**Round robot vacuum and mop with lidar**

**Who and why**
- Households with mixed hard floors and short carpet, who want daily cleaning without attending to it.
- A middle-priced product: cost matters, but it must last for years and be repairable.
- 30,000 a year.

**What it must do**
- Map rooms by lidar, sweep up to the skirting, vacuum and wet-mop in one pass.
- Stop at stairs, feel bumps and tell left from right, and not wet carpets.
- Let the owner empty the dust and refill the water without turning the robot over, and change wear parts and battery at home.

**Targets**
- Body within 370 mm diameter (soft bristles may reach further) and 105 mm height, to pass under furniture.
- At most 4 kg with no water.
- At least 0.25 L of dust and 0.2 L of water.
- At least 2,500 Pa of suction at the fan.
- At least 0.25 m/s on a hard floor.
- 2.5 hours on a charge in quiet mode; about 50 W at full suction.
- Cross door sills of 20 mm.
- Take a 50 N hand on the top, and a 25 N push on its highest point when it wedges under furniture.

**Must fit**
- Our charging dock: 19 V, two sprung contacts 60 mm apart, 45 mm in from the robot's front, working 8 to 12 mm above the floor.
- Household appliance safety rules (IEC 60335), including those for the lithium battery.

**Surroundings**
- Indoors, with dust, hair, grit and spilt water.

**Maker**
- An appliance firm with its own plastics shop and assembly lines. Regular suppliers do toolmaking, sheet metal, machining, casting, rubber, springs, electronics and motors.

The designer's answer:

**What the sill and the water demand**

Two loads shape this robot. The first is the 20 mm sill. With 66 mm tyres, the sill's edge meets the wheel 30 mm ahead of the axle (√(33² − 13²)). With a full tank the robot weighs 3.76 kg, so each wheel carries about 17 N and needs 17.4 × 0.0303 = 0.53 N m to climb. I set the stall limit at 0.6 N m.

The second is the water. A quarter of a litre at the rear, 137 mm behind the axle, takes 0.26 × 9.81 × 137 / 124 = 2.8 N off the front caster. The layout must give that back.

**One drawer behind, weight in front**

The drive wheels stand on the centre line, 235 mm apart, so the robot turns on the spot. The roller lies just behind that line, and the space from 45 mm behind the centre to the rim is free for dust and water.

A dust bin lifted out through the top would leave the water to be filled separately and need a large opening in the deck that must take a hand's weight. I choose one drawer that slides out backwards and holds both. Its sides slant at 30 degrees, so it widens toward the rim and finds its own way in.

The battery could go behind the axle or in front. Moving its 210 g from 86 mm ahead to 86 mm behind would cost the caster another 2.9 N, so it goes in front. That is still not enough. A 16 × 106 × 20 mm steel bar in the nose weighs 264 g and adds 2.4 N. I estimate that 2 N then remains on the caster with the tank full.

**Wheels that follow the floor**

Each wheel hangs on an arm pivoted 62 mm ahead of its axle. The arm swings 25 degrees and lets the wheel drop 27 mm. The gear case is the arm, so no separate bracket is needed. A long spring pulls its horn with about 11 N, which gives 7.7 N at the tyre (11 × 43.5 / 62) besides the arm's own weight. At the lower stop the horn presses a switch that reports lifting.

The motor gives 6 W at 5,200 rpm, or 11 mN m. A worm gear of about 40% efficiency would need 0.6 / 61 / 0.4 = 25 mN m. Three spur stages of 4, 3.83 and 4 give 61:1 and need about 12 mN m, which the motor can give briefly. Speed is 85 rpm, or 0.29 m/s. The axle runs in a 685 ball bearing that reaches into the hollow wheel, 6 mm from the tread's middle.

**Brushes and their drives**

The roller, 38 mm across, sits in a hood that floats from 1.3 mm down to 5 mm up. A fixed hood would rest on deep carpet and take load off the drive wheels. Hood and throat meet in two arcs about the float's pivot, 0.4 mm apart, so the gap stays constant without rubbing.

The roller turns at 1,200 rpm through 8.25:1. Its 12 W motor gives 11.6 mN m, or about 80 mN m at the roller against 50 needed. The side brushes run at 160 rpm through 30:1: about 70 mN m is available and 30 needed. Their bristles reach 196 mm from the centre, 29 mm beyond the rim.

**The air's way**

Air enters the drawer by a 44 × 15 mm inlet, passes up through a 126 × 46 mm pleated filter over the dust, and leaves by a duct to the bought fan, rated at 3,100 Pa. The exhaust goes through foam to slots in the left skirt.

Two foam gaskets seal the drawer. Their 710 mm² at 12 kPa push it out with 8.5 N, and with about 10 N when squeezed hardest. A latch tooth that bites 3.2 mm behind the shell holds it.

**Water and mop**

A small pump stands in a dry wing of the drawer and is fed through two spring contacts. Channels of equal length lead to four drip holes over the cloth. A magnet in the mop plate closes a reed switch, so the pump runs only with the mop on. The mop does not lift. A carpet sensor lies 141 mm ahead of the cloth, which leaves half a second at full speed. With the mop on, the robot must therefore back away from carpets before it turns, or the cloth would swing over them. The sensor sees one spot, 52 mm right of the middle, while the cloth reaches about 120 mm to each side; so carpets must first be mapped with the mop off, or one alongside would get wet. Does the buyer accept a second run for them without the mop, or want a dearer one that lifts?

**Touching furniture**

The bumper covers the front half, and its foot stands 4.5 mm outside the shell. After its 4 mm stroke it is still 0.5 mm proud there. Openings round two posts let it slide aft or swing, so a switch on each side tells left from right. Ribs stop the bumper before the switch levers bottom.

The lidar's cap is the highest point. It gives 2 mm against a spring and presses a switch. At 25 N each of its three spigots, 4.6 mm thick with a screw hole, sees about 25 / 3 × 19.5 / 9.4 = 17 MPa. Even doubled by the notch at their shoulder, that is below PC-ABS's yield of about 50.

**Materials and processes at 30,000 a year**

This volume pays for steel moulds, so nearly all structure is injection moulded, with walls mostly 2 to 3 mm thick and mostly 0.6 to 1 degree of draft. Shell and bumper are PC-ABS for toughness. The drawer is PC, with its water cover welded on. The battery door is a flame-retardant PC-ABS. So is the chassis, as its pocket surrounds the cells; that costs more and may cost toughness, which is to be tested.

Gear cases are glass-filled nylon, which keeps the gear centres and bearing seats true. Each gear pair runs acetal against nylon. Roller core and flaps are extruded, foams die-cut, contact pads and bumper springs stamped. Wheel axles are cold-headed, and the nose weight is sawn from bar.

**Electrics and looms**

The pack is four 18650 cells, 14.4 V and 2.6 Ah, behind an 8 A fuse and a main switch. It meets spring contacts, so it needs no plug. Nearly every unit has its own plugged loom to the main board. The plugs of battery, main switch, fan, pump and brushes have 2.5 mm pitch, the rest 2.0 mm. Looms have slack at the arms and the brush hood, and loops let the top be lifted off. Motors, fan, lidar, pump, pack and sensors are bought.

**Assembly and service**

The chassis takes contact pads and sensors, then wheel modules, side drives, caster, weight, fan and ducts, and the main board. The brush unit goes in from below, and the bottom cover holds it. Bumper, drawer and the finished top follow.

What wears goes in last, from below: roller, clip-on guard, battery behind two screws, and side brushes on one screw each. Only the tyres go on earlier, with their wheels. The owner presses the latch, pulls the drawer, opens its lid and lifts out the filter tray.

**Check against the brief**

- Size: met, 333 mm and 93 mm.
- Mass: met, 3.5 kg, of which 264 g is dead weight.
- Dust: met, about 0.3 L (68 × 160 × 30 mm under the filter tray). How full it gets before the inlet clogs is to be tested.
- Water: met, about 0.25 L (6,600 mm² × 45 mm, less latch housing and baffles).
- Suction: met at the fan by its rating, 3,100 Pa.
- Speed: met, 0.29 m/s.
- Run time: 37.4 Wh / 14 W = 2.7 h, if quiet mode holds to the estimated 14 W; to be tested. At 50 W a charge lasts 45 minutes.
- Power: the fan's 28 W leave 22 W for wheels, brushes, lidar and electronics; to be tested.
- Sill: to be tested. The bumper arches over 20 mm, the ramp lifts the nose on to the sill and the torque suffices, but friction alone would need a coefficient of 2.3, where a soft tyre gives about 1. So the tyre hooks on the edge. Staggered blocks would keep a straight edge out, so gaps 6 mm wide and 2 mm deep run right across the tread. A square edge at the bottom of a gap takes up 4.8 mm of its width, and the block above reaches √(33² − 13²) − √(31² − 13²) = 2.2 mm over the sill. There it stands on the flat top and needs no friction to climb. Trials on sills must show whether the blocks catch every time, on rounded edges too, or need wider and deeper gaps. The tyres may run louder.
- Hand on the top, 50 N: two props carry the deck in front; the spans between supports are to be tested. A hand on the cap may bend it by only 1.2 mm before it touches the turning lidar; that sag is still to be worked out.
- Push on the cap, 25 N: the spigots bear it by the sum above; their screws and the deck's slots are to be tested.
- Dock: met for position, pads 60 mm apart, 44.5 mm in and 9.5 mm up. Whether its springs lift the nose, with 2 N on the caster, must be checked against their force.
- Stairs and bumps: four cliff sensors and two bumper switches; to be tested, as are mapping, skirting and carpets.
- One pass: missed where there is carpet.
- Emptying and filling: met, as the drawer slides out backwards and has its lid and fill plug on top.
- Home repair: met for roller, side brushes, filter and battery. Not yet for the mop cloth: the model glues it to its plate, which needs hook tape for the cloth's loop back. To be tested for the tyres. Their hubs are pressed on their axles, so the tyres are rings that the owner peels off and stretches on from below. The wheel's play alone would need 2.5 mm inboard of it, which won't pass a tyre 4 mm thick, so the openings leave 5 mm. The rings are moulded 2% smaller than they sit, and a ridge with six gaps holds them: at stall their keys see 0.6 N m / 29.5 mm / (6 × 3 × 1 mm²) = 1.1 MPa. Changing them by hand and their hold at stall are to be tested.
- Safety rules: to be tested; chassis and door round the cells are flame-retardant, and the foam pad against the pack must become so.
- Lasting for years: not shown. The life of the motors, and of acetal pinions on glass-filled axle gears, is to be worked out for daily use.
- Dust, hair, grit and spilt water: to be tested, above all at bearings, gear cases and fan.
- Cost: not costed.

The other weak spots are the light caster load, and the last acetal pinion in each wheel drive. At stall its teeth see 42 N / (4.5 × 0.6 × 0.32) ≈ 49 MPa, close to acetal's yield of about 65, and each 20 mm sill brings 43 MPa (49 × 0.53 / 0.6). So repeated stalls and sills need a life test, and if teeth break, a wider gear pair.

**Carpets still to settle**

The model that follows has no lifting mop. The buyer's answer on carpets holds up its release.

design.py (build123d, millimetres) builds the pieces and their assembly, and ends with product, the parts list, where each made piece names the folder of its shop programs. Its other words: bodies: what moves as one, the first standing still; joins: how the copies of a body hold; joints: a tree, each at 0 in the pose drawn; stops: copies that meet at the end of a range; couples: gears, screws, belts and cables; followers: pushed along until they touch; rolls: how it runs on the floor; springs: their two ends; cables: drawn only; order: each copy with the way it comes from, and how far; show: about six seconds of the product at work; along: threaded on before the wire is fixed; bends: pressed aside as the other moves; limbs: a latch, tab or flap that bends as part of its piece; yearly: how many are made in a year; spec: the ratings, loads, sizes and flows of such a product; drives: what moves each axis; tools: tool points with their payload. Part 1 of 4:

FILE: design.py
"""Round floor robot: lidar, vacuum, two side brushes, floating roller, bin-tank with mop. X is forward, Y left."""
import math
from functools import cache

from build123d import *


# Body
RADIUS, HEIGHT = 166.5, 93
UNDER, FLOOR_UNDER, FLOOR = 10, 12.5, 15  # underside of the bottom cover, and the two faces of the chassis floor
DECK_UNDER, DECK, TOP = 70.6, 73.5, 76.5  # top shell and lid
WALL, THIN, TANK_WALL = 2.5, 2, 2.9
DRAFT, RIB_DRAFT = 1, 0.6
NOSE_RADIUS, COVER_NOSE, LID_RADIUS, SHELL_RIM = 159, 151, 159, 162  # the bumper stands 4.5 proud of the shell's rim
SKIRT_FRONT, SKIRT_FOOT, BAY_HEAD = -3, 15.1, 66.5
SHELL_POSTS = [(x, s * y) for x, y in ((133, 71), (-46, 147), (-95, 123.5)) for s in (1, -1)]
POST_SEAT, POST_TOP, POST_D, SHELL_BOSS = 62, 67.4, 10.6, 6.6
COVER_SCREWS = [(x, s * y) for x, y in ((24, 12), (76, 62), (-46, 128)) for s in (1, -1)]
FLOOR_RIBS = [(14, 65.5, 9, 11), (14, 65.5, -27, -25), (34, 36, -68, -25), (59.5, 61.5, -88, 34)]
RAMP_FOOT, RAMP_ANGLE, SKID_Y, SKID_HEEL = (131, 3.5), 33, (19.6, 22), 116  # ramp and skids hand a 20 mm step on to the caster
VENTS, VENT_WIDTH, VENT_Z = [-58 - 5 * k for k in range(6)], 3, ((20, 37.5), (39.5, 57))  # slots in both skirts; the exhaust leaves by the left ones

# Thread-forming screws 2.9 and 2.2: pilot, clearance hole, boss
PILOT, CLEAR, BOSS = 2.3, 3.3, 6.2
SMALL_PILOT, SMALL_CLEAR, SMALL_BOSS = 1.75, 2.5, 5.2
SCREW_SEAT = UNDER + 1.2  # heads in the bottom cover and battery door

# Gears: (module, teeth); pinions are shifted out and wheels in by the same amount
SHIFT, BACKLASH = 0.3, 0.09
PINION, FIRST_WHEEL, FIRST_PINION = (0.5, 12), (0.5, 48), (0.5, 12)
SECOND_WHEEL, SECOND_PINION, AXLE_GEAR = (0.5, 46), (0.6, 12), (0.6, 48)
SIDE_WHEEL, SIDE_PINION, SIDE_GEAR = (0.5, 60), (0.5, 10), (0.5, 60)
BRUSH_WHEEL, BRUSH_PINION, ROLLER_GEAR = (0.5, 66), (0.6, 24), (0.6, 36)
PINION_WIDTH, GEAR_BORE, PIN_HOLE = 3.6, 2.12, 1.99  # on 2 mm pins; a pin lies between two blind holes
FACE_370, FACE_385 = (2, 6.4, 3, 17), (2.3, 10, 2.5, 16)  # faces of 370 and 385 can motors: shaft, boss, thread and distance of the two screws


def centres(a, b):
    return a[0] * (a[1] + b[1]) / 2


def polar(r, angle, x=0, y=0):
    return x + r * math.cos(math.radians(angle)), y + r * math.sin(math.radians(angle))


# Drive wheels; a gear case has its origin on the axle, x forward, y up and z outboard
TRACK, WHEEL_R, WHEEL_WIDTH, RIM_R, TREAD_BLOCKS = 235, 33, 17, 29, 16
TREAD_GAP = (6, 2)  # width and depth: a sill's edge catches in it
TYRE_ROOM_Y = (TRACK - WHEEL_WIDTH) / 2 - 5  # inboard edge of the wheel's opening: the tyre, 4 thick, is peeled off through this gap
CASE_Y, CASE_DEPTH, PIN_TOP, TRAIN_ANGLE = 127, 15.5, 17.1, 8.5
SECOND_AT = centres(SECOND_PINION, AXLE_GEAR)
FIRST_AT = SECOND_AT + centres(FIRST_PINION, SECOND_WHEEL)
MOTOR_AT = FIRST_AT + centres(PINION, FIRST_WHEEL)
PIVOT_X, PIVOT_Z, ARM_SWING = 62, 20, 25  # 27 mm of drop
HORN_X, HORN_PIN_X, HORN_T, SPRING_Y, SPRING_Z, ANCHOR_X = 72.5, 74.8, 4, 135, 63.5, -14
SADDLES, PIVOT_PIN_Y, PIVOT_HOLE = (103.7, 129.8), 103, 3.97
PIVOT_BORE, PIVOT_LAND = 4.1, (-1, -17)  # the arm bears on its pin along this parallel land, which keeps the wheel in line
PIVOT_LOBE = PIVOT_Z - FLOOR - 0.5  # the arm's radius round its pin, clear of the chassis floor
CASE_SCREWS = [polar(18.5, 180 + TRAIN_ANGLE), *(polar(16.7, TRAIN_ANGLE + a, *polar(25, TRAIN_ANGLE)) for a in (90, -90))]
HOUSING_X, HOUSING_Y, HOUSING_TOP, HORN_STOP = (-39.5, 70.5), (100, 150.5), 59, 44.7
HORN_LEAN = 29  # of the horn's back with the wheel down, and of the stop that it lands on
HOUSING_RIBS, HOUSING_RADIUS = (-28, -18, 0, 10, 20), 160.8
MOTOR_NOTCH = (25.5, 61.5, 54.5)
HOUSING_SCREWS, HOUSING_SEAT = [(-44, 112), (-10, 155), (67, 95.5)], 22
LIFT_SWITCH, LIFT_SWITCH_Z = (41.2, 123.5), 61  # the horn presses its lever 3.9 mm

# Caster
CASTER_X, CASTER_TRAIL, CASTER_R, WELL_R, WELL_TOP, SOCKET_TOP, FORK_SKIRT = 130, 6, 9, 18, 30, 39, 15

# Side drives; a case has its origin on the brush axis at floor level, x toward the motor
SIDE_X, SIDE_Y, SIDE_ANGLE, SIDE_CASE_TOP = 95, 100, 70, 12.6
SIDE_CLUSTER_AT = centres(SIDE_PINION, SIDE_GEAR)
SIDE_MOTOR_AT = SIDE_CLUSTER_AT + centres(PINION, SIDE_WHEEL)
SIDE_LUGS = [(26, 22), (26, -22), (54.5, 0)]
SIDE_HUB_Z, TUFT_ROOT, TUFT_REACH, TUFTS = 6.4, 24, 58, 3
SIDE_SQUARE_END, SIDE_SCREW_SEAT = 6.1, 4.9  # above the floor; the screw's head is sunk in the hub

# Main brush; its gear case has its origin on the roller axis, x forward, y up and z outboard
ROLLER_X, ROLLER_R, ROLLER_HALF, CORE_R, CORE_HEX, ROWS = -16, 19, 75, 11, 10, 3
HOOD_R, FRAME_HALF, FRAME_FOOT = 20, 80, 5
FLOAT_X, FLOAT_Z, FLOAT_STOP, FLOAT_DROP, FLOAT_SWING = 32, 15.2, (18, 15.5), -1.5, 6  # 1.3 mm down and 5 up at the roller
DOG_R, DOG_ANGLE, DOG_Z, DOGS = (1.9, 3.95), 55, (-2, 4), 3  # the roller's drive: root and tip of the ribs, width of ribs and teeth, and the 6 mm that they engage
DOG_POINT = (1.5, 16)  # length and angle of their pointed ends
DOG_LAND, ROLLER_TILT = (0.3, 1.7), 10.5  # this land centres the roller, which tilts on it to come out
BRUSH_ANGLE = 50
BRUSH_CLUSTER_AT = centres(BRUSH_PINION, ROLLER_GEAR)
BRUSH_MOTOR_AT = BRUSH_CLUSTER_AT + centres(PINION, BRUSH_WHEEL)
FRAME_SCREWS, FRAME_LUG_ROOTS = [(-10, 22.3), (24.5, -6)], [(-10, 14), (20, -6)]
BRUSH_LID_SCREWS = [polar(BRUSH_MOTOR_AT + 15, BRUSH_ANGLE), *(polar(20.5, BRUSH_ANGLE + a, *polar(BRUSH_CLUSTER_AT, BRUSH_ANGLE)) for a in (90, -90))]
THROAT_X, THROAT_HALF, THROAT_Z = -42.9, 22, (25, 37)
SHOE_R, SHOE_GAP, SHOE_Z, THROAT_PLATE_TOP = 71.6, 0.4, (15.5, 44.5), 46.5  # two arcs about the float's pivot join hood and chassis without rubbing
BRUSH_BAY = [(-42, -100), (25, -100), (25, -30), (12.5, -30), (12.5, 87), (-42, 87)]
GUARD_HOOKS, GUARD_CATCH = (55, -45), 15
GUARD_RIBS = ((-30, 30), (FRAME_HALF - 10, FRAME_HALF - 0.4))  # the short pair meets the hood's end wall, and keeps the guard off the roller's ends

# Fan and ducts
FAN_X, FAN_Y, FAN_R, FAN_Z = 40, 56, 32.5, (26, 47)
FAN_EARS, FAN_SEAT = [polar(38, a, FAN_X, FAN_Y) for a in (45, 235, 285)], 33
DUCT_HALF, DUCT_Z, DUCT_MOUTH, DUCT_SCREW = 19, (48, 61), -42.55, 25
NOZZLE_X, NOZZLE_Z = (9, 27), (27, 46)  # the fan's outlet
EXHAUST_Y, EXHAUST_BELL, EXHAUST_TOP, EXHAUST_WALL = (87, 99.6), (-88, -53), 60, 1.8
EXHAUST_SCREWS, EXHAUST_FOAM_Y = [(-62, 119), (-78, 119)], 129
GASKET, GASKET_WIDTH = 4, 3.2  # soft EPDM foam, 12 kPa at 25%: squeezed by 25 to 30% within the latch's play, the two push the tank aft with 10 N
DIRECTOR = 0.3  # height of the bead that an ultrasonic weld melts

# Battery: four 18650 cells, two by two
PACK_X, PACK_SIZE, PACK_Z = 86.5, (37, 68), 13.5
POCKET_HALF, POCKET_TOP, LEAD_SLOT = (19.5, 35.5), 50.6, (93, 104, -32, -25)
DOOR_SCREWS = [(PACK_X, s * 42.5) for s in (1, -1)]
WEIGHT_X, WEIGHT_Z, WEIGHT_SIZE, WEIGHT_SCREW = 117, 30.5, (16, 106, 20), 20.5  # a steel bar in the nose keeps 2 N or more on the caster with the tank full

# Bumper
BUMPER_Z, BUMPER_END, BUMPER_TRAVEL, FLANGE_R, LIP_R = (25.5, 70), 2, 4, 155, 155.5
BUMPER_SWAY = (2.8, 2)  # so far aft it floats so far to each side; a flank hit swings it about the far ear
ARCH_X, ARCH_Z = 138.5, 21  # the strip passes over a 20 mm step
STRIP_SCREWS = [polar(161.3, s * a) for a in (14, 40, 86) for s in (1, -1)]
WINDOW_HALF, WINDOW_Z, WINDOW_SILL = 28, (40, 50), (32, 0.9)  # a sill slopes in from this height, so deep
LEAF_X, LEAF_Z, LEAF_Y, LEAF_T, LEAF_WIDTH = 146.5, 38, (2.5, 18, 21), 0.46, 8
LEAF_ARM, LEAF_KINK = 47.5, 2  # the arm leans forward from its root
LEAF_SCREW, LEAF_PEG, LEAF_FOOT, LEAF_BEND, LEAF_RISE = (140.5, 13), (140.5, 6.5), 136.5, 2, 3
BUMP_SWITCH, BUMP_SWITCH_Z = (10.5, 15.2), 35.5  # on the side brush's gear case; a boss of the bumper lies against the lever
BUMP_STOP, BUMP_STOP_Y, BUMP_STOP_ROOT = 5.9, (5.1, 7.7), 1  # from the switch's seat: the boss lands on this rib before the lever bottoms
SWITCH_PITCH, SWITCH_T = 6.5, 5.8
LEVER_PIVOT, LEVER_SWING = (5.4, -5.8), 19

# Sensors, contacts, speaker and main switch
CLIFFS = [(x, s * y, s * a) for x, y, a in ((138, 55, 21), (80.5, 125.5, 57)) for s in (1, -1)]
RECEIVER_X, CARPET, SPEAKER, ROCKER, ROCKER_Z = 150, (46, -52), (43, -8), (-68, -124), 16
WALL_SENSOR, WALL_SENSOR_SIZE, GRILLE_HOLE = (48, -144), (12, 8, 7), 3.5
PAD_X, PAD_Y, PAD_SIZE, PAD_T = 122, 30, (18, 12), 0.5
PAD_BEND, PAD_TAB, PAD_FOLD, PAD_BLADE, PAD_BLADE_TOP = 0.5, 4, 2.6, (3, 5.8), 23  # the blade is a 2.8 x 0.5 tab to DIN 46244
CONTACT_Y, CONTACT_Z = -72, 54
CONTACT_STROKE, CONTACT_BARREL = (-1.4, 0.8), 5  # the spring pins follow the tank so far aft, and give so far ahead

# Bin-tank and mop
TANK_FRONT, TANK_HALF, TANK_SLANT, TANK_OVERTRAVEL = -45.2, 83, 30, 0.7
TANK_FOOT, TANK_STEP, TANK_RIM, TANK_TOP, TANK_WAIST = 15.1, 24, 63.5, 66, 162.5
PARTITION_X, WING_Y, REBATE, LID_REBATE = -118, -61, 1.3, 1.45  # water behind the partition, the pump in the right wing, dust in the rest
SHELF_X, LEDGE, LEAD_IN, RUNNER_Y, RUNNER_FLARE = -75, 7, 1.2, 60, (10, 35)  # ledges carry the tank's slanted sides; width and angle of the slots' mouths
HINGE_X, HINGE_Y, HINGE_PIN = -42.6, (18, 22.7), 10  # the lid's tongue ends at the first y, the tank's ears at the second
MAGNETS, MAGNET, MAGNET_Z = [(-104, s * 92) for s in (1, -1)], (8, 3), 60.4
INLET_Z, OUTLET_Y, OUTLET_Z, FLAP_Z, FLAP_ROOT = (26, 41), (39.5, 72.5), (52, 60), (24, 47), 43
FILTER_AT, FILTER_SIZE, TRAY_Z, TRAY_GRIP = (-82, 13, 53), (46, 126, 12), 48, (-86, 87)  # it lies in a tray over the dust
LATCH_X, LATCH_HALF, LATCH_FLOOR, LATCH_TRAVEL = (-163.6, -154.5), 12.7, 36, 4
TOOTH_X, TOOTH_TOP = (-162.8, -157.95), 69.7  # the latch's tooth stands 3.2 behind the shell's edge
TOOTH_PLAY = (0.3, 0.05)  # behind and ahead of it in the cover's slot, whose front edge holds the tank against its gaskets
PLUG_X = -135
LID_GRIP, GRIP_GROOVES, GRIP_GROOVE = (-105, 103), (-5, 0, 5), (16, 2.4, 0.6)  # grooves for the thumb at the lid's left corner
TANK_NICK = (-141, 9, 53, 0.8)  # a nick under the cover's right end: angle, width, lower edge and depth
PUMP, PUMP_Z, PUMP_HEIGHT, STRAINER_X = (-99, CONTACT_Y), 21, 36, -130
REED_MAGNET, REED_OFFSET = (-84, -84), 5  # the magnet's pole lies under one end of the reed switch, so that its field runs along the blades
REED = (REED_MAGNET[0] - REED_OFFSET, REED_MAGNET[1])
PUMP_COVER_Z, PUMP_SCREWS = 59.3, [(-70, -86), (-110, -106)]
MOP_FRONT, MOP_Z, CLOTH, CLIP_Y, CLIP_Z = -77, 2, 2, 55, 20
MOP_RAMP, MOP_LIP, MOP_RIM = 30, (-93.5, 1), 12.2  # its nose rises at this angle from a lip ahead of the cloth, and rides over sills
MOP_PEGS, MOP_MAGNET = [(-86, s * 50) for s in (1, -1)], (-86, 0)
CHANNEL_X, DRIP_HOLES = (-107, -115), [-75, -25, 25, 75]

# Lidar, turret and keys
LIDAR_X, TURRET_R, HEAD_R, SCAN_Z = 55, 35, 26, 84
TURRET_POSTS, TURRET_TRAVEL, TURRET_SPIGOT = [polar(31.4, a, LIDAR_X) for a in (60, 180, 300)], 2, 4.6  # the cap floats, and a knock presses a switch
CARRIER_Z, CARRIER_TAIL, TURRET_SPRING_Z = (68.45, 70.45), -4, 66.6
TURRET_SWITCH, TURRET_SWITCH_Z, TURRET_NUB = (-12.2, 15.9), 64.5, (-3, 16)
LIDAR_SCREWS, LIDAR_SEAT = [polar(41, a, LIDAR_X) for a in (82, 140, 220, 278)], 63.5  # all behind the main board
DECK_PROPS = [(92, s * 18) for s in (1, -1)]  # they pass through the main board and take a load on the top
KEYS, KEY_D = [(116, s * 9) for s in (1, -1)], 12
LID_PEG_Y, LID_PEG_HOLE, LID_PEG_SLOT = 80, 3.2, 0.4  # the holes are slots, so much longer each way along the line of the pegs; that way the shell's rim holds the lid

# Main board
BOARD_X, BOARD_HALF, BOARD_WING, BOARD_Z, BOARD_T = (64, 136), 62, (70, 118, 94), 56, 1.6
BOARD_SCREWS = [(x, s * y) for x, y in ((80, 48), (130, 42), (76, 84)) for s in (1, -1)]


# ---------------------------------------------------------------- sketches and drafted features
FLIP = Rot(180, 0, 0)


def polygon(points, r=0):
    face = Face(Wire.make_polygon([(x, y, 0) for x, y in points]))
    face = face if face.normal_at().Z > 0 else Face(Wire.make_polygon([(x, y, 0) for x, y in points[::-1]]))
    return face.fillet_2d(r, face.vertices()) if r else face


def rect(x0, x1, y0, y1, r=0):
    return polygon([(x0, y0), (x1, y0), (x1, y1), (x0, y1)], r)


def disc(r, x=0, y=0):
    return Face(Wire.make_circle(r, Plane((x, y, 0))))


def united(first, *others):
    return first.fuse(*others).clean().faces()[0]


def within(a, b):
    return (a & b).faces()[0]


def hull(*circles):
    """The taut outline round circles (x, y, r), listed anticlockwise."""
    pairs = list(zip(circles, circles[1:] + circles[:1]))
    ways = [math.degrees(math.atan2(b[1] - a[1], b[0] - a[0]) - math.acos((a[2] - b[2]) / math.dist(a[:2], b[:2]))) for a, b in pairs]
    edges = []
    for k, (a, b) in enumerate(pairs):
        start, sweep = ways[k - 1], (ways[k] - ways[k - 1]) % 360
        edges.append(Edge.make_three_point_arc(*(polar(a[2], start + sweep * t, *a[:2]) for t in (0, 0.5, 1))))
        edges.append(Edge.make_line(polar(a[2], ways[k], *a[:2]), polar(b[2], ways[k], *b[:2])))
    return Face(Wire(edges))


def sector(r0, r1, a0, a1):
    a0, a1 = sorted((a0, a1))
    arc = lambda r, a, b: Edge.make_three_point_arc(polar(r, a), polar(r, (a + b) / 2), polar(r, b))
    return Face(Wire([arc(r1, a0, a1), Edge.make_line(polar(r1, a1), polar(r0, a1)), arc(r0, a1, a0), Edge.make_line(polar(r0, a0), polar(r1, a0))]))


def prism(face, z0, z1, draft=0):
    """The outline at z0, drawn to z1 and narrowing on the way by the draft."""
    way = 1 if z1 > z0 else -1
    solid = Solid.extrude(Pos(0, 0, z0) * face, (0, 0, z1 - z0))
    sides = [f for f in solid.faces() if f.bounding_box().size.Z > abs(z1 - z0) / 2]
    return solid.draft(sides, Plane((0, 0, z0), z_dir=(0, 0, way)), draft) if draft else solid


def block(x0, x1, y0, y1, z0, z1, draft=0, r=0):
    return prism(rect(x0, x1, y0, y1, r), z0, z1, draft)


def post(x, y, d, z0, z1, draft=0):
    """A round post or hole, d across at z0."""
    base, height = Plane((x, y, z0), x_dir=(1, 0, 0), z_dir=(0, 0, z1 - z0)), abs(z1 - z0)
    return Solid.make_cone(d / 2, d / 2 - height * math.tan(math.radians(draft)), height, base) if draft else Solid.make_cylinder(d / 2, height, base)


def cross_pin(x, z, d, y0, y1):
    return Solid.make_cylinder(d / 2, abs(y1 - y0), Plane((x, y0, z), x_dir=(1, 0, 0), z_dir=(0, y1 - y0, 0)))


def side_prism(face, y0, y1):
    """An outline in (x, z), drawn along y."""
    return Plane.XZ * prism(face, -y0, -y1)


def front_prism(face, x0, x1, draft=0):
    """An outline in (y, z), drawn along x."""
    return Plane.YZ * prism(face, x0, x1, draft)


def turned(profile, x=0, y=0):
    """A profile of (r, z) revolved about z; (r, z, radius) rounds that corner."""
    face = polygon([p[:2] for p in profile])
    for p in profile:
        if len(p) > 2:
            face = face.fillet_2d(p[2], [face.vertices().sort_by_distance((*p[:2], 0))[0]])
    return Pos(x, y) * Solid.revolve(Plane.XZ * face, 360, Axis.Z).rotate(Axis.Z, 180)


def hole(x, y, d, z0, z1, lead=0.3):
    """A hole from its mouth at z0 to z1, with a lead-in."""
    return turned([(0, z0), (d / 2 + lead, z0), (d / 2, z0 + math.copysign(lead, z1 - z0)), (d / 2, z1), (0, z1)], x, y)


def pilot_hole(x, y, d, z0, z1):
    """A drafted hole for a thread-forming screw, d across at its middle."""
    taper = abs(z1 - z0) * math.tan(math.radians(RIB_DRAFT)) / 2
    return turned([(0, z0), (d / 2 + taper + 0.25, z0), (d / 2 + taper, z0 + math.copysign(0.3, z1 - z0)), (d / 2 - taper, z1), (0, z1)], x, y)


def pillar(x, y, top, d=BOSS, pilot=PILOT):
    """A screw boss on the chassis floor, and its holes: a tall one is cored from below."""
    holes = [pilot_hole(x, y, pilot, top, max(top - 9, FLOOR - 1))]
    if top > FLOOR + 14:
        holes.append(post(x, y, 4.2, FLOOR_UNDER, top - 10.5, RIB_DRAFT))
    return post(x, y, d, top, FLOOR - 1, -RIB_DRAFT), holes


def switch_seat(x, y, z, foot, draft=-RIB_DRAFT):
    """A miniature switch or sensor sits on a peg and a screw boss. Gives these two and the screw's hole."""
    peg = turned([(0, z - 1), (1.1, z - 1), (1.1, z + 2.6), (0.8, z + 3), (0, z + 3)], x, y + SWITCH_PITCH / 2)
    return [peg, post(x, y - SWITCH_PITCH / 2, 4.5, z, foot, draft)], pilot_hole(x, y - SWITCH_PITCH / 2, SMALL_PILOT, z, z - 7.8)


def switch_stand(place, height):
    """Such a seat on a rib, with its face at the place's origin."""
    shapes, pilot = switch_seat(0, 0, 0, -height)
    return [place * shape for shape in (*shapes, block(-1.3, 1.3, -SWITCH_PITCH / 2, 6, 0, -height, -RIB_DRAFT))], place * pilot


def director(plan, z):
    """The energy director of an ultrasonic weld, under z; plan gives the seam's middle, or with an inset its edges."""
    return prism(plan(-DIRECTOR).cut(plan(DIRECTOR)).faces()[0], z, z - DIRECTOR, 35)


def cut(*shapes):
    add(list(shapes), mode=Mode.SUBTRACT)


@cache
def teeth(gear, pinion):
    """A 20 degree involute outline. A pinion has a tooth on the x axis, a wheel a gap."""
    (m, count), shift, pressure = gear, SHIFT if pinion else -SHIFT, math.radians(20)
    pitch = m * count / 2
    base, tip, root = pitch * math.cos(pressure), pitch + m * (0.95 + shift), pitch - m * (1.25 - shift)
    involute = lambda a: math.tan(a) - a
    at_pitch = (m * (math.pi / 2 + 2 * shift * math.tan(pressure)) - BACKLASH * (0.4 if pinion else 1.6)) / (2 * pitch)
    half = lambda r: math.degrees(at_pitch + involute(pressure) - involute(math.acos(min(base / r, 1))))
    radii, edges = (root, (max(root, base) + tip) / 2, tip), []
    for k in range(count):
        a = (k + (0 if pinion else 0.5)) * 360 / count
        rise, fall = [polar(r, a - half(r)) for r in radii], [polar(r, a + half(r)) for r in radii[::-1]]
        edges += [Edge.make_three_point_arc(*rise), Edge.make_line(rise[2], fall[0]), Edge.make_three_point_arc(*fall), Edge.make_line(fall[2], polar(root, a + 360 / count - half(root)))]
    return Face(Wire(edges))


def tank_plan(inset=0, radius=250):
    """The tank's outline: a straight front, slanted sides and the body's circle."""
    slope, front = math.tan(math.radians(TANK_SLANT)), TANK_FRONT - inset
    half = lambda x: TANK_HALF + (TANK_FRONT - x) * slope - inset / math.cos(math.radians(TANK_SLANT))
    return within(polygon([(front, -half(front)), (front, half(front)), (-260, half(-260)), (-260, -half(-260))]), disc(radius))


def side_frame(side):
    return Pos(SIDE_X, side * SIDE_Y, FLOOR) * Rot(0, 0, -side * SIDE_ANGLE)


def bump_switch_seat(side):
    """In the side case's frame; it has one on each flank, and so serves both sides."""
    return Pos(BUMP_SWITCH[0], side * BUMP_SWITCH[1], BUMP_SWITCH_Z - FLOOR) * Rot(0, 0, 90)


def side_lugs(side):
    return [tuple((side_frame(side) * Pos(x, y)).position)[:2] for x, y in SIDE_LUGS]


# ---------------------------------------------------------------- chassis and covers
def wheel_opening(s):
    return polygon([(x, s * y) for x, y in ((-35.5, TYRE_ROOM_Y), (36, TYRE_ROOM_Y), (36, 125.5), (53, 125.5), (53, 146.8), (-23.5, 146.8), (-23.5, 128), (-35.5, 128))], 2)


def float_pockets(roof=0):
    """The brush frame's pivots lie in two pockets that open downward; a taller one ends its lift."""
    lift = (FLOAT_X - FLOAT_STOP[0]) * math.tan(math.radians(FLOAT_SWING))
    return [(x, s, z + 2.5 + up + roof) for x, z, s, up in ((FLOAT_X, FLOAT_Z, 1, 0.15), (FLOAT_X, FLOAT_Z, -1, 0.15), (*FLOAT_STOP, 1, lift + 0.02))]


def under_ramp(lift=0, foot=RAMP_FOOT, angle=RAMP_ANGLE, half=75):
    """The room below the nose's ramp, or the mop's."""
    (x, z), slope = foot, math.tan(math.radians(angle))
    return side_prism(polygon([(x - 5, z - 5 * slope + lift), (x + 40, z + 40 * slope + lift), (x + 40, z - 5 * slope + lift)]), -half, half)


def about_float(r, half):
    return cross_pin(FLOAT_X, FLOAT_Z, 2 * r, -half, half)


def inlet_plan(grow=0):
    return rect(-THROAT_HALF - grow, THROAT_HALF + grow, INLET_Z[0] - grow, INLET_Z[1] + grow, 2 + grow)


def throat_window():
    return front_prism(inlet_plan(), THROAT_X - 0.5, THROAT_X + 12, RIB_DRAFT)


def contact_window():
    return front_prism(rect(CONTACT_Y - 6, CONTACT_Y + 6, CONTACT_Z - 3, CONTACT_Z + 3), TANK_FRONT - 4, TANK_FRONT + 4)


def grille():
    return [SPEAKER, *(polar(r, a, *SPEAKER) for r, n in ((5, 6), (10, 12)) for a in range(0, 360, 360 // n))]


def rocker_plan(grow):
    return rect(ROCKER[0] - 8.2 - grow, ROCKER[0] + 8.2 + grow, ROCKER[1] - 11.2 - grow, ROCKER[1] + 11.2 + grow, 1 + grow)


def bay_opening():
    """Behind the shelf the floor is open but for two ledges, and the runners' slots have flared mouths. The top edges behind the shelf are chamfered."""
    behind, (flare, angle) = within(tank_plan(LEDGE - 0.3), rect(-200, SHELF_X, -200, 200)), RUNNER_FLARE
    mouth = SHELF_X + flare / math.tan(math.radians(angle))
    slot = [(SHELF_X - 1, 1.75 + flare), (SHELF_X, 1.75 + flare), (mouth, 1.75), (TANK_FRONT - 2, 1.75)]
    plan = united(behind, *(polygon([(x, s * RUNNER_Y + y) for x, y in slot] + [(x, s * RUNNER_Y - y) for x, y in slot[::-1]]) for s in (1, -1)))
    return [prism(plan, FLOOR_UNDER, FLOOR), prism(behind, FLOOR - LEAD_IN, FLOOR, -45)]


def shell_post(x, y):
    """Takes a boss of the top shell. The two in front stand higher, in the bumper's ears. Gives the post and its holes."""
    top, r = DECK_UNDER - 0.3 if x > 0 else POST_TOP, POST_D / 2
    foot = r + (top - FLOOR) * math.tan(math.radians(RIB_DRAFT))
    socket = turned([(0, top), (3.95, top), (3.55, top - 0.4), (3.42, POST_SEAT), (0, POST_SEAT)], x, y)
    return turned([(0, FLOOR - 1), (foot, FLOOR - 1), (r, top - 0.8), (r - 0.8, top), (0, top)], x, y), [socket, post(x, y, 8, FLOOR_UNDER, POST_SEAT - WALL, RIB_DRAFT), post(x, y, CLEAR, POST_SEAT - 3, POST_SEAT + 1)]


def pad_slots(y):
    """A well for the folded tabs of a charging pad, and the slots for tabs and blade."""
    inner, outer = PAD_SIZE[0] / 2 - PAD_T - 0.3, PAD_SIZE[0] / 2 + 0.6
    return [block(PAD_X - outer, PAD_X + outer, y - 4, y + PAD_BLADE[1] + 0.2, FLOOR_UNDER, FLOOR),
            *(block(PAD_X + e * inner, PAD_X + e * outer, y - 2.2, y + end, UNDER, FLOOR_UNDER) for e, end in ((1, PAD_BLADE[1] + 0.2), (-1, 2.2)))]


def make_chassis():
    both = (1, -1)
    pillars = [pillar(x, y, BOARD_Z) for x, y in BOARD_SCREWS] + [pillar(x, y, FAN_SEAT) for x, y in FAN_EARS]
    pillars += [pillar(x, y, FLOOR + SIDE_CASE_TOP - THIN) for s in both for x, y in side_lugs(s)]
    pillars += [pillar(x, s * y, HOUSING_SEAT) for s in both for x, y in HOUSING_SCREWS]
    pillars += [pillar(x, y, EXHAUST_TOP - EXHAUST_WALL) for x, y in EXHAUST_SCREWS]
    pillars += [(post(WEIGHT_X, y, BOSS, WEIGHT_Z, FLOOR - 1, -RIB_DRAFT), [pilot_hole(WEIGHT_X, y, PILOT, WEIGHT_Z, FLOOR)]) for y in (WEIGHT_SCREW, -WEIGHT_SCREW)]
    pillars += [shell_post(x, y) for x, y in SHELL_POSTS]
    receiver_seat, receiver_pilot = switch_seat(RECEIVER_X, 0, WINDOW_Z[0], FLOOR - 1)
    pocket = lambda grow: rect(PACK_X - POCKET_HALF[0] - grow, PACK_X + POCKET_HALF[0] + grow, -POCKET_HALF[1] - grow, POCKET_HALF[1] + grow, 2.6 + grow)
    with BuildPart() as chassis:
        # Floor: ramped and set back under the bumper, open for tank, brush and wheels
        add([prism(united(disc(NOSE_RADIUS), within(disc(RADIUS), rect(-200, SKIRT_FRONT, -200, 200))), FLOOR_UNDER, FLOOR), under_ramp(2.7) & post(0, 0, 2 * NOSE_RADIUS, FLOOR_UNDER, 30)])
        cut(*bay_opening(), prism(polygon(BRUSH_BAY, 1.5), FLOOR_UNDER, FLOOR), *(block(10, 36.5, s * (FRAME_HALF - 0.4), s * (FRAME_HALF + 3.2), FLOOR_UNDER, FLOOR) for s in both),
            *(prism(wheel_opening(s), FLOOR_UNDER, FLOOR) for s in both),
            *(block(x - BUMPER_TRAVEL - 5, x + 6.2, y - 7, y + 7, FLOOR_UNDER, 30, r=4.2) for x, y in STRIP_SCREWS))  # room for the bumper's bosses to float
        skid = polygon([(SKID_HEEL, FLOOR_UNDER + 1), (SKID_HEEL + 6, RAMP_FOOT[1]), (150, RAMP_FOOT[1]), (150, FLOOR_UNDER + 1)])
        add([side_prism(skid, -30, 30) & block(100, 160, s * SKID_Y[0], s * SKID_Y[1], FLOOR_UNDER + 1, 3, RIB_DRAFT) for s in both])
        # Tank bay: slanted walls and a bulkhead that dips for throat and duct
        bay = prism(tank_plan(-3.1, RADIUS - 4).cut(tank_plan(-0.3)).faces()[0], FLOOR, TANK_TOP, RIB_DRAFT)
        add(bay.cut(block(-50, -40, -THROAT_HALF - 6, THROAT_HALF + 6, FLOOR - 1, 70, -RIB_DRAFT), block(-50, -40, 0, 79, 45, 70, -DRAFT), contact_window()))
        # Throat plate: flat toward the tank's seal, hollow toward the hood's shoe
        plate = block(THROAT_X, THROAT_X + 2.4, -THROAT_HALF - 8, THROAT_HALF + 8, FLOOR, THROAT_PLATE_TOP, RIB_DRAFT).fuse(block(THROAT_X, -25, -THROAT_HALF - 4.2, THROAT_HALF + 4.2, FLOOR, THROAT_PLATE_TOP, RIB_DRAFT))
        add(plate.cut(about_float(SHOE_R + SHOE_GAP, 40), throat_window(), block(THROAT_X + 2.4, -36.2, -THROAT_HALF - 2, THROAT_HALF + 2, THROAT_PLATE_TOP, INLET_Z[1] + THIN, DRAFT, 1)))
        # Rim ribs, of which the tallest carry the bumper's flange; lips for the skirts; and a sill under the fan's nozzle
        add([prism(sector(r0, r1, s * a0, s * a1), FLOOR, top, RIB_DRAFT) for s in both for r0, r1, a0, a1, top in
             ((156.6, 158.7, 18, 24, 30), (155.9, 158.8, 31.5, 37, POST_TOP), (156.6, 158.9, 45.5, 61, 56), (155.7, 158.7, 75.5, 82, POST_TOP), (161.5, 163.7, 92, 108, 21), (161.5, 163.7, 124, 128, 21))]
            + [prism(sector(156.4, 158.7, -11, 11), FLOOR, 38, RIB_DRAFT), block(*NOZZLE_X, EXHAUST_Y[0] + 0.1, EXHAUST_Y[0] + 2.1, FLOOR - 1, NOZZLE_Z[0] - 0.1, RIB_DRAFT)])
        # Battery pocket, caster well and socket, posts and bosses
        add([prism(pocket(2.2), FLOOR - 1, POCKET_TOP + THIN, RIB_DRAFT), post(CASTER_X, 0, 2 * WELL_R + 4.4, FLOOR - 1, WELL_TOP, DRAFT), post(CASTER_X, 0, 8.6, WELL_TOP - 1, SOCKET_TOP, DRAFT),
             *(post(x, y, 6, POCKET_TOP + 1, DECK_UNDER - 0.1, RIB_DRAFT) for x, y in DECK_PROPS), *(boss for boss, _ in pillars),
             *(block(PAD_X - 11.5, PAD_X + 11.5, s * PAD_Y - 7, s * PAD_Y + 7.5, FLOOR_UNDER + 1, UNDER, DRAFT, 1) for s in both),
             *(post(x, y, SMALL_BOSS, FLOOR - 1, FLOOR + 8, DRAFT) for x, y in COVER_SCREWS + DOOR_SCREWS),
             *(block(x - 4.7, x + 4.7, s * (FRAME_HALF - 9), s * (FRAME_HALF - 0.4), FLOOR, top, DRAFT) for x, s, top in float_pockets(THIN))])
        add([block(x0, x1, y0, y1, FLOOR - 1, FLOOR + 9, RIB_DRAFT) for x0, x1, y0, y1 in FLOOR_RIBS])
        # The counterweight's bosses are ribbed to each other and to the battery pocket
        add([block(WEIGHT_X - 0.8, WEIGHT_X + 0.8, -WEIGHT_SCREW, WEIGHT_SCREW, WEIGHT_Z, FLOOR - 1, -RIB_DRAFT),
             *(block(PACK_X + POCKET_HALF[0] + 1, WEIGHT_X, y - 0.8, y + 0.8, WEIGHT_Z, FLOOR - 1, -RIB_DRAFT) for y in (WEIGHT_SCREW, -WEIGHT_SCREW))])
        # Saddles for the suspension pins
        add([block(PIVOT_X - 5.5, PIVOT_X + 5.5, s * y, s * (y + 3), FLOOR - 1, PIVOT_Z + 5, RIB_DRAFT) for s in both for y in SADDLES])
        # Stands for the bumper springs and the dock receiver
        add([shape for s in both for shape in (
            post(LEAF_SCREW[0], s * LEAF_SCREW[1], SMALL_BOSS, WELL_TOP - 1, LEAF_Z, DRAFT), post(LEAF_PEG[0], s * LEAF_PEG[1], 3.8, WELL_TOP - 1, LEAF_Z, DRAFT),
            post(LEAF_PEG[0], s * LEAF_PEG[1], 2, LEAF_Z - 1, LEAF_Z + 2))]
            + [block(RECEIVER_X - 1.6, RECEIVER_X + 1.6, -6, 6, FLOOR - 1, WINDOW_Z[0], RIB_DRAFT), *receiver_seat])
        # Pockets for cliff sensors and speaker, and a well that keeps the main switch off thresholds
        add([Pos(x, y) * Rot(0, 0, a) * prism(rect(-5.2, 5.2, -8.2, 8.2, 1.8).cut(rect(-3.7, 3.7, -6.7, 6.7)).faces()[0], FLOOR - 1, FLOOR + 6, RIB_DRAFT) for x, y, a in CLIFFS]
            + [turned([(14.1, FLOOR - 1), (15.9, FLOOR - 1), (15.8, FLOOR + 3), (14.1, FLOOR + 3)], *SPEAKER), prism(rocker_plan(THIN), FLOOR - 1, ROCKER_Z + THIN, DRAFT)])
        cut(under_ramp(), prism(rocker_plan(0), FLOOR_UNDER, ROCKER_Z, DRAFT), prism(pocket(0), FLOOR_UNDER, POCKET_TOP, RIB_DRAFT), block(*LEAD_SLOT, POCKET_TOP - 1, POCKET_TOP + 3, r=2),
            post(CASTER_X, 0, 2 * WELL_R, FLOOR_UNDER, WELL_TOP - WALL, DRAFT), hole(CASTER_X, 0, 4.2, SOCKET_TOP, WELL_TOP - 3),
            *(h for _, holes in pillars for h in holes), receiver_pilot, *(pilot_hole(x, y, SMALL_PILOT, FLOOR_UNDER, FLOOR + 6.6) for x, y in COVER_SCREWS + DOOR_SCREWS),
            *(post(x, y, 3, DECK_UNDER, POCKET_TOP + THIN, RIB_DRAFT) for x, y in DECK_PROPS),
            *(block(x - 2.75, x + 2.75, s * (FRAME_HALF - 7), s * FRAME_HALF, FLOOR_UNDER, top, RIB_DRAFT) for x, s, top in float_pockets()),
            *(cross_pin(PIVOT_X, PIVOT_Z, PIVOT_HOLE, s * (SADDLES[0] - 1), s * (SADDLES[1] + 4)) for s in both),
            *(pilot_hole(LEAF_SCREW[0], s * LEAF_SCREW[1], SMALL_PILOT, LEAF_Z, LEAF_Z - 7.5) for s in both),
            *(Pos(x, y) * Rot(0, 0, a) * block(-2.5, 2.5, -5, 5, FLOOR_UNDER, FLOOR, r=1) for x, y, a in CLIFFS),
            *(post(x, y, GRILLE_HOLE, FLOOR_UNDER, FLOOR) for x, y in grille()), post(*CARPET, 14, FLOOR_UNDER, FLOOR),
            *(post(SIDE_X, s * SIDE_Y, 12, FLOOR_UNDER, FLOOR) for s in both),
            *(slot for s in both for slot in pad_slots(s * PAD_Y)),
            block(ROCKER[0] - 6.4, ROCKER[0] + 6.4, ROCKER[1] - 9.55, ROCKER[1] + 9.55, FLOOR_UNDER, ROCKER_Z + THIN))  # panel cut-out of a KCD1 rocker switch
    return chassis.part


def door_plan(gap=0):
    return rect(PACK_X - POCKET_HALF[0] - 2 - gap, PACK_X + POCKET_HALF[0] + 2 + gap, -47.5 - gap, 47.5 + gap, 4 + gap)


def sunk_screw(x, y):
    return turned([(0, UNDER), (2.5, UNDER), (2.5, SCREW_SEAT), (SMALL_CLEAR / 2, SCREW_SEAT), (SMALL_CLEAR / 2, FLOOR_UNDER), (0, FLOOR_UNDER)], x, y)


def make_bottom_cover():
    both, through = (1, -1), (UNDER, FLOOR_UNDER)
    edge = lambda r: turned([(0, UNDER), (r - 1.6, UNDER), (r, FLOOR_UNDER - 0.9), (r, FLOOR_UNDER), (0, FLOOR_UNDER)])
    with BuildPart() as cover:
        add([edge(COVER_NOSE), edge(RADIUS - 0.5).cut(block(SKIRT_FRONT, 200, -200, 200, *through))])
        cut(prism(within(tank_plan(-0.3), rect(-200, SHELF_X, -200, 200)), *through), block(-43, 13.5, -100, 87, *through, r=2),
            *(prism(wheel_opening(s), *through) for s in both), *(block(0, 53, s * 140, s * 160, *through) for s in both),
            prism(door_plan(0.3), *through), post(CASTER_X, 0, 2 * WELL_R, *through), post(*CARPET, 14, *through), *(post(SIDE_X, s * SIDE_Y, 12, *through) for s in both),
            *(Pos(x, y) * Rot(0, 0, a) * block(-3.5, 12, -6, 6, *through, r=1) for x, y, a in CLIFFS), *(post(x, y, 8, *through) for x, y in SHELL_POSTS),
            *(post(x, y, GRILLE_HOLE, *through) for x, y in grille()), prism(rocker_plan(0), *through),
            block(SKID_HEEL - 0.5, 160, -SKID_Y[1] - 0.4, SKID_Y[1] + 0.4, *through, r=1), side_prism(polygon([(ARCH_X, UNDER), (ARCH_X + 1.6, FLOOR_UNDER - 0.9), (ARCH_X + 1.6, FLOOR), (160, FLOOR), (160, UNDER)]), -70, 70),
            block(PAD_X - 11.8, PAD_X + 11.8, -PAD_Y - 7.8, PAD_Y + 7.8, *through, r=1),
            *(sunk_screw(x, y) for x, y in COVER_SCREWS))
    return cover.part


def make_battery_door():
    with BuildPart() as door:
        add(prism(door_plan(), UNDER, FLOOR_UNDER))
        cut(*(sunk_screw(x, y) for x, y in DOOR_SCREWS))
    return door.part


def make_battery_pad():  # foam, squeezed between door and pack
    with BuildPart() as pad:
        with BuildSketch():
            RectangleRounded(30, 56, 3)
        extrude(amount=1.5)
    return pad.part


def make_counterweight():
    with BuildPart() as weight:
        Box(*WEIGHT_SIZE, align=(Align.CENTER, Align.CENTER, Align.MIN))
        cut(*(post(0, s * WEIGHT_SCREW, CLEAR, 0, WEIGHT_SIZE[2]) for s in (1, -1)))
    return weight.part


def make_charging_pad(folded=True):  # its two tabs go through the chassis and are folded over; its lead is pushed on the blade from above
    inside, thick = PAD_SIZE[0] - 2 * PAD_T, FLOOR_UNDER - UNDER
    straight = thick + PAD_FOLD + (math.pi / 2 - 2) * PAD_BEND + math.pi / 4 * PAD_T - PAD_T  # a tab before it is folded
    with BuildPart() as pad:
        with BuildSketch(Plane.XZ):
            with Locations((0, thick / 2 if folded else 10)):
                RectangleRounded(PAD_SIZE[0], (thick if folded else 20) + 2 * PAD_T, PAD_BEND + PAD_T)
                RectangleRounded(inside, thick if folded else 20, PAD_BEND, mode=Mode.SUBTRACT)
            with Locations((0, thick / 2 if folded else straight)):
                Rectangle(PAD_SIZE[0] - 2 * PAD_FOLD if folded else 30, 30, align=(Align.CENTER, Align.MIN), mode=Mode.SUBTRACT)
        extrude(amount=PAD_TAB / 2, both=True)
        with BuildSketch(Plane.XZ.offset(-PAD_BLADE[0])):
            with Locations((0, 20)):
                RectangleRounded(PAD_SIZE[0], 40 + 2 * PAD_T, PAD_BEND + PAD_T)
                RectangleRounded(inside, 40, PAD_BEND, mode=Mode.SUBTRACT)
            with Locations((0, -PAD_T)):
                Rectangle(20, PAD_BLADE_TOP - UNDER + PAD_T, align=Align.MIN, mode=Mode.INTERSECT)
        extrude(amount=PAD_BLADE[0] - PAD_BLADE[1])
        add(block(1.5 - PAD_SIZE[0] / 2, PAD_SIZE[0] / 2 - 1.5, -PAD_SIZE[1] / 2, PAD_SIZE[1] / 2, -PAD_T, 0))
    return pad.part


def shell_openings():
    """What is cut from the top shell's skirt: room for the bumper, and the mouth of the tank bay."""
    return [block(SKIRT_FRONT, 200, -200, 200, SKIRT_FOOT - 1, DECK_UNDER, RIB_DRAFT), prism(tank_plan(-1, 215), SKIRT_FOOT - 1, BAY_HEAD, RIB_DRAFT)]


def vent_slots(s):
    return [Plane.XZ * prism(rect(x - VENT_WIDTH / 2, x + VENT_WIDTH / 2, *z, 1), -s * 160, -s * 135, RIB_DRAFT) for x in VENTS for z in VENT_Z]


def key_plan(grow):
    return hull(*((x, y, KEY_D / 2 + grow) for x, y in KEYS))


def make_top_shell():
    switch, switch_pilot = switch_stand(Pos(*TURRET_SWITCH, TURRET_SWITCH_Z) * FLIP, DECK_UNDER + 1 - TURRET_SWITCH_Z)
    guide = side_prism(polygon([(-151, DECK_UNDER + 1), (-139, TANK_TOP + 0.3), (0, TANK_TOP + 0.3), (0, DECK_UNDER + 1)]), -70, 70)
    anchor = CARRIER_TAIL - LATCH_SPRING[2]
    with BuildPart() as shell:
        # Skirts with a sloping shoulder round the rear half, and the deck with its rim
        add(turned([(161, DECK_UNDER), (162.6, DECK_UNDER), (163, 70.2), (RADIUS - WALL, SKIRT_FOOT), (RADIUS, SKIRT_FOOT), (165.5, 71.2, 2), (161, 74.4)]))
        cut(*shell_openings(), block(SKIRT_FRONT + 0.6, 200, -200, 200, DECK_UNDER, TOP), *vent_slots(1), *vent_slots(-1))
        add(turned([(0, DECK_UNDER), (SHELL_RIM, DECK_UNDER), (SHELL_RIM - 0.1, TOP, 2), (LID_RADIUS + 0.4, TOP), (LID_RADIUS + 0.4, DECK), (0, DECK)]))
        # Coned bosses for the chassis, bosses for the lidar, and the turret's switch and spring seats
        r = SHELL_BOSS / 2
        add([*(turned([(0, POST_SEAT), (r - 0.9, POST_SEAT), (r, POST_SEAT + 1.2), (r + 0.1, DECK_UNDER + 1), (0, DECK_UNDER + 1)], x, y) for x, y in SHELL_POSTS),
             *(post(x, y, BOSS, LIDAR_SEAT, DECK_UNDER + 1, -DRAFT) for x, y in LIDAR_SCREWS), *switch,
             block(anchor - 1.7, anchor, -4, 4, TURRET_SPRING_Z - 3, DECK_UNDER + 1, -RIB_DRAFT), block(anchor - 6, anchor - 1, -0.8, 0.8, DECK_UNDER + 1, TURRET_SPRING_Z - 2, RIB_DRAFT),
             block(NOZZLE_X[1] - 8, NOZZLE_X[1] - 6, EXHAUST_Y[0], EXHAUST_Y[0] + 7, DECK_UNDER + 1, EXHAUST_TOP + 0.1, RIB_DRAFT)])  # keeps the exhaust duct down
        # Ramped ribs that guide the tank, cross ribs, and a rib that closes the bay's walls and clears the bin lid's hinge
        closing = prism(tank_plan(-2.6, RADIUS - 5).cut(tank_plan(-0.8)).faces()[0], DECK_UNDER + 1, TANK_TOP + 0.2, RIB_DRAFT)
        add([*(guide & block(-160, TANK_FRONT - 4, y - 0.8, y + 0.8, DECK_UNDER + 1, TANK_TOP, RIB_DRAFT) for y in (-RUNNER_Y, -22, 22, RUNNER_Y)),
             *(block(x - 0.8, x + 0.8, -half, half, DECK_UNDER + 1, TANK_TOP + 0.8, RIB_DRAFT) for x, half in ((-70, 140), (-100, 110), (-130, 90))),
             closing.cut(block(-50, -40, -26, 26, TANK_TOP, TANK_TOP + WALL))])
        cut(*(pilot_hole(x, y, PILOT, POST_SEAT, DECK_UNDER) for x, y in SHELL_POSTS), *(pilot_hole(x, y, PILOT, LIDAR_SEAT, DECK_UNDER + 0.5) for x, y in LIDAR_SCREWS), switch_pilot,
            post(LIDAR_X, 0, 2 * HEAD_R + 1, DECK_UNDER, DECK), *(prism(hull((x, y, TURRET_SPIGOT / 2 + 0.15), (x - TURRET_TRAVEL + 0.1, y, TURRET_SPIGOT / 2 + 0.15)), DECK_UNDER, DECK) for x, y in TURRET_POSTS),
            prism(key_plan(7), DECK - 1, DECK), prism(key_plan(4), DECK_UNDER, DECK),
            *(prism(hull(*((0, s * LID_PEG_Y + e * LID_PEG_SLOT, LID_PEG_HOLE / 2) for e in (1, -1))), DECK_UNDER, DECK) for s in (1, -1)))
    return shell.part


def make_lid():
    with BuildPart() as lid:
        add(turned([(0, DECK), (LID_RADIUS, DECK), (LID_RADIUS, TOP, 0.6), (0, TOP)]))
        add([post(0, s * LID_PEG_Y, 3, DECK + 1, DECK - 2, DRAFT) for s in (1, -1)])  # locating pegs
        cut(post(LIDAR_X, 0, 2 * (TURRET_R + TURRET_TRAVEL), DECK, TOP), *(post(x, y, KEY_D + 0.6, DECK, TOP) for x, y in KEYS))
    return lid.part


def make_turret_cap():  # its posts stand on the deck, with their spigots in its slots
    with BuildPart() as cap:
        add(turned([(0, HEIGHT - THIN), (TURRET_R - 2.1, HEIGHT - THIN, 0.5), (TURRET_R - THIN, 87.5), (TURRET_R, 87.5), (TURRET_R - 0.2, HEIGHT, 1.8), (0, HEIGHT)], LIDAR_X))
        r = TURRET_SPIGOT / 2
        add([turned([(0, CARRIER_Z[1]), (r - 0.3, CARRIER_Z[1]), (r, CARRIER_Z[1] + 0.3), (r, DECK + 0.05), (BOSS / 2, DECK + 0.05), (BOSS / 2 + 0.2, HEIGHT - 1.5), (0, HEIGHT - 1.5)], x, y) for x, y in TURRET_POSTS])
        cut(*(pilot_hole(x, y, SMALL_PILOT, CARRIER_Z[1], HEIGHT - 3) for x, y in TURRET_POSTS))
    return cap.part


def make_turret_carrier():  # ties the cap's posts under the deck; its tail carries the return spring on a tongue and presses the switch with a nub
    low, high = CARRIER_Z
    with BuildPart() as carrier:
        add(prism(united(disc(TURRET_R + 0.5, LIDAR_X), rect(CARRIER_TAIL, LIDAR_X - 26, -5, TURRET_NUB[1] + 2.5, 1)), low, high))
        add([block(CARRIER_TAIL, CARRIER_TAIL + THIN, -4, 4, low, TURRET_SPRING_Z - 3, RIB_DRAFT), block(CARRIER_TAIL - 19, CARRIER_TAIL + 1, -0.8, 0.8, low, 2 * TURRET_SPRING_Z - low, RIB_DRAFT),
             post(*TURRET_NUB, 3, TURRET_SWITCH_Z - 5, high - 1, -RIB_DRAFT) & block(CARRIER_TAIL - 1, 0, 0, 20, 0, low)])
        cut(post(LIDAR_X, 0, 2 * (HEAD_R + TURRET_TRAVEL), low, high), *(h for x, y in TURRET_POSTS for h in (post(x, y, SMALL_CLEAR, low, high), post(x, y, 4.6, low, low + 0.6))))
    return carrier.part

def make_keypad():  # start and home keys on a web that gives, 0.3 over the board's two tactile switches
    with BuildPart() as pad:
        add(prism(key_plan(6.8), DECK - 1, DECK))
        add([turned([(0, BOARD_Z + BOARD_T + 5.35), (2, BOARD_Z + BOARD_T + 5.35), (2.6, DECK - 0.5), (KEY_D / 2, DECK - 0.5), (KEY_D / 2, TOP + 0.3, 0.8), (0, TOP + 0.3)], x, y) for x, y in KEYS])
    return pad.part


# ---------------------------------------------------------------- bumper
def bumper_wall(inside, outside):
    """The bumper's cone, between two offsets from its outer face."""
    lean = (BUMPER_Z[1] - BUMPER_Z[0]) * math.tan(math.radians(DRAFT))
    return [(RADIUS - inside, BUMPER_Z[0]), (RADIUS - outside, BUMPER_Z[0]), (RADIUS - outside - lean, BUMPER_Z[1]), (RADIUS - inside - lean, BUMPER_Z[1])]


def window_plan(grow):
    return rect(-WINDOW_HALF - grow, WINDOW_HALF + grow, WINDOW_Z[0] - grow, WINDOW_Z[1] + grow, 3 + grow)


def ear_plan(x, y, r):
    """A kite round a post: the bumper rests in its point, and floats aft and to both sides."""
    aft, aside = BUMPER_SWAY
    return hull((x, y, r), (x + aft, y - aside, r), (x + BUMPER_TRAVEL - 0.05, y, r), (x + aft, y + aside, r))


def window_sill():
    (low, depth), top = WINDOW_SILL, WINDOW_Z[0] + 3
    face = RADIUS - (low - BUMPER_Z[0]) * math.tan(math.radians(DRAFT))
    slope = turned([(face, low), (RADIUS + 1, low), (RADIUS + 1, top), (face - depth, top)])
    return slope & front_prism(rect(-WINDOW_HALF + 1, WINDOW_HALF - 1, low - 1, top), RADIUS + 1, RADIUS - 8, RIB_DRAFT)


def wall_window():
    x, half, z = WALL_SENSOR[0], WALL_SENSOR_SIZE[0] / 2, HOUSING_TOP + WALL_SENSOR_SIZE[2] / 2
    return Plane.XZ * prism(rect(x - half, x + half, z - 2.5, z + 2.5, 2), RADIUS, RADIUS - 14, RIB_DRAFT)


def make_bumper():
    under = BUMPER_Z[1] - WALL
    foot_in, foot_out, head_out, head_in = bumper_wall(WALL, 0)
    with BuildPart() as bumper:
        add(turned([foot_in, foot_out, (*head_out, 1.5), (FLANGE_R, BUMPER_Z[1]), (FLANGE_R, under), (head_in[0] + WALL * math.tan(math.radians(DRAFT)), under, 0.8)]))
        cut(block(-200, BUMPER_END, -200, 200, 0, 80, -RIB_DRAFT).moved(Pos(-0.2, 0, 0)))
        # Ears with windows round the chassis' front posts guide it and end its travel
        add([prism(ear_plan(x, y, POST_D / 2 + 3), under, BUMPER_Z[1]) for x, y in SHELL_POSTS[:2]])
        add([post(x, y, 6.2, BUMPER_Z[0], under + 1, -RIB_DRAFT) for x, y in STRIP_SCREWS])
        cut(*(prism(ear_plan(x, y, POST_D / 2 + 0.1), under, BUMPER_Z[1]) for x, y in SHELL_POSTS[:2]), wall_window(), window_sill(),
            *(h for x, y in STRIP_SCREWS for h in (pilot_hole(x, y, SMALL_PILOT, BUMPER_Z[0], BUMPER_Z[0] + 9), post(x, y, 4.6, BUMPER_Z[1], BUMPER_Z[0] + 10.5, RIB_DRAFT))),
            front_prism(window_plan(0.1), RADIUS + 1, RADIUS - 8, RIB_DRAFT))
    return bumper.part


def under_arch():
    rise = ARCH_Z - UNDER + 2
    outline = polygon([(ARCH_X - 2, UNDER - 2), (ARCH_X - 2 + rise, ARCH_Z), (200, ARCH_Z), (200, UNDER - 2)])
    return side_prism(outline.fillet_2d(8, [outline.vertices().sort_by_distance((ARCH_X + rise, ARCH_Z, 0))[0]]), -120, 120)


def make_bumper_strip():  # its lip reaches under the chassis at the sides; in front it arches over the ramp
    top, low = FLOOR_UNDER - 0.3, UNDER - 0.2
    with BuildPart() as strip:
        add(turned([(LIP_R, low), (163.4, low), (RADIUS - 0.2, 13), (RADIUS, BUMPER_Z[0]), (RADIUS - WALL, BUMPER_Z[0]), (163.8, 13.1, 0.8), (162.9, top, 0.8), (LIP_R, top)]))
        cut(block(-200, BUMPER_END, -200, 200, 0, 30, -RIB_DRAFT))
        add([post(x, y, 7.6, low + 1.9, BUMPER_Z[0], RIB_DRAFT) for x, y in STRIP_SCREWS])
        cut(under_arch(), *(h for x, y in STRIP_SCREWS for h in (post(x, y, 4.9, low, BUMPER_Z[0] - THIN, RIB_DRAFT), post(x, y, SMALL_CLEAR, low, BUMPER_Z[0]))))
    return strip.part


def make_bumper_window():  # infrared-clear pane, with a flange behind the bumper's wall
    with BuildPart() as window:
        add(turned(bumper_wall(WALL + 1.2, WALL + 0.02)) & front_prism(window_plan(1.8), RADIUS - 12, RADIUS))
        add(turned(bumper_wall(WALL + 0.6, 0.4)) & front_prism(window_plan(-0.1), RADIUS - 12, RADIUS))
    return window.part


def make_bumper_spring(side=1):  # a leaf on a screwed foot; its arm is bent 4 degrees further than it sits, for 0.9 N
    r, (y0, y1, y2) = LEAF_BEND, LEAF_Y
    with BuildPart() as leaf:
        with BuildSketch(Plane.XZ.offset(-y0)):
            with Locations((LEAF_X + LEAF_T - 15, LEAF_Z + 15)):
                RectangleRounded(30, 30, r + LEAF_T)
                RectangleRounded(30 - 2 * LEAF_T, 30 - 2 * LEAF_T, r, mode=Mode.SUBTRACT)
            with Locations((LEAF_FOOT, LEAF_Z)):
                Rectangle(15, LEAF_RISE + LEAF_WIDTH, align=Align.MIN, mode=Mode.INTERSECT)
        extrude(amount=y0 - y1)
        low, high, root = LEAF_Z + LEAF_RISE, LEAF_Z + LEAF_RISE + LEAF_WIDTH, Pos(LEAF_X + LEAF_T + r, y2)
        add([block(LEAF_X, LEAF_X + LEAF_T, y1 - 1, y2, low, high), root * prism(sector(r, r + LEAF_T, 180 - LEAF_KINK, 180), low, high), root * Rot(0, 0, -LEAF_KINK) * block(-r - LEAF_T, -r, 0, LEAF_ARM, low, high)])
        cut(post(*LEAF_SCREW, SMALL_CLEAR, LEAF_Z, LEAF_Z + 1), post(*LEAF_PEG, 2.1, LEAF_Z, LEAF_Z + 1))
        if side < 0:
            mirror(about=Plane.XZ, mode=Mode.REPLACE)
    return leaf.part


# ---------------------------------------------------------------- drive wheels
def case_plan(grow):
    return hull((0, 0, 15.8 + grow), (*polar(MOTOR_AT, TRAIN_ANGLE), 12.4 + grow))


def motor_holes(at, angle, z0, z1, face=FACE_370):
    centre, (_, boss, thread, apart) = polar(at, angle), face
    return [post(*centre, boss + 0.1, z0, z1), *(post(*polar(apart / 2, angle + a, *centre), thread + 0.3, z0, z1) for a in (90, -90))]
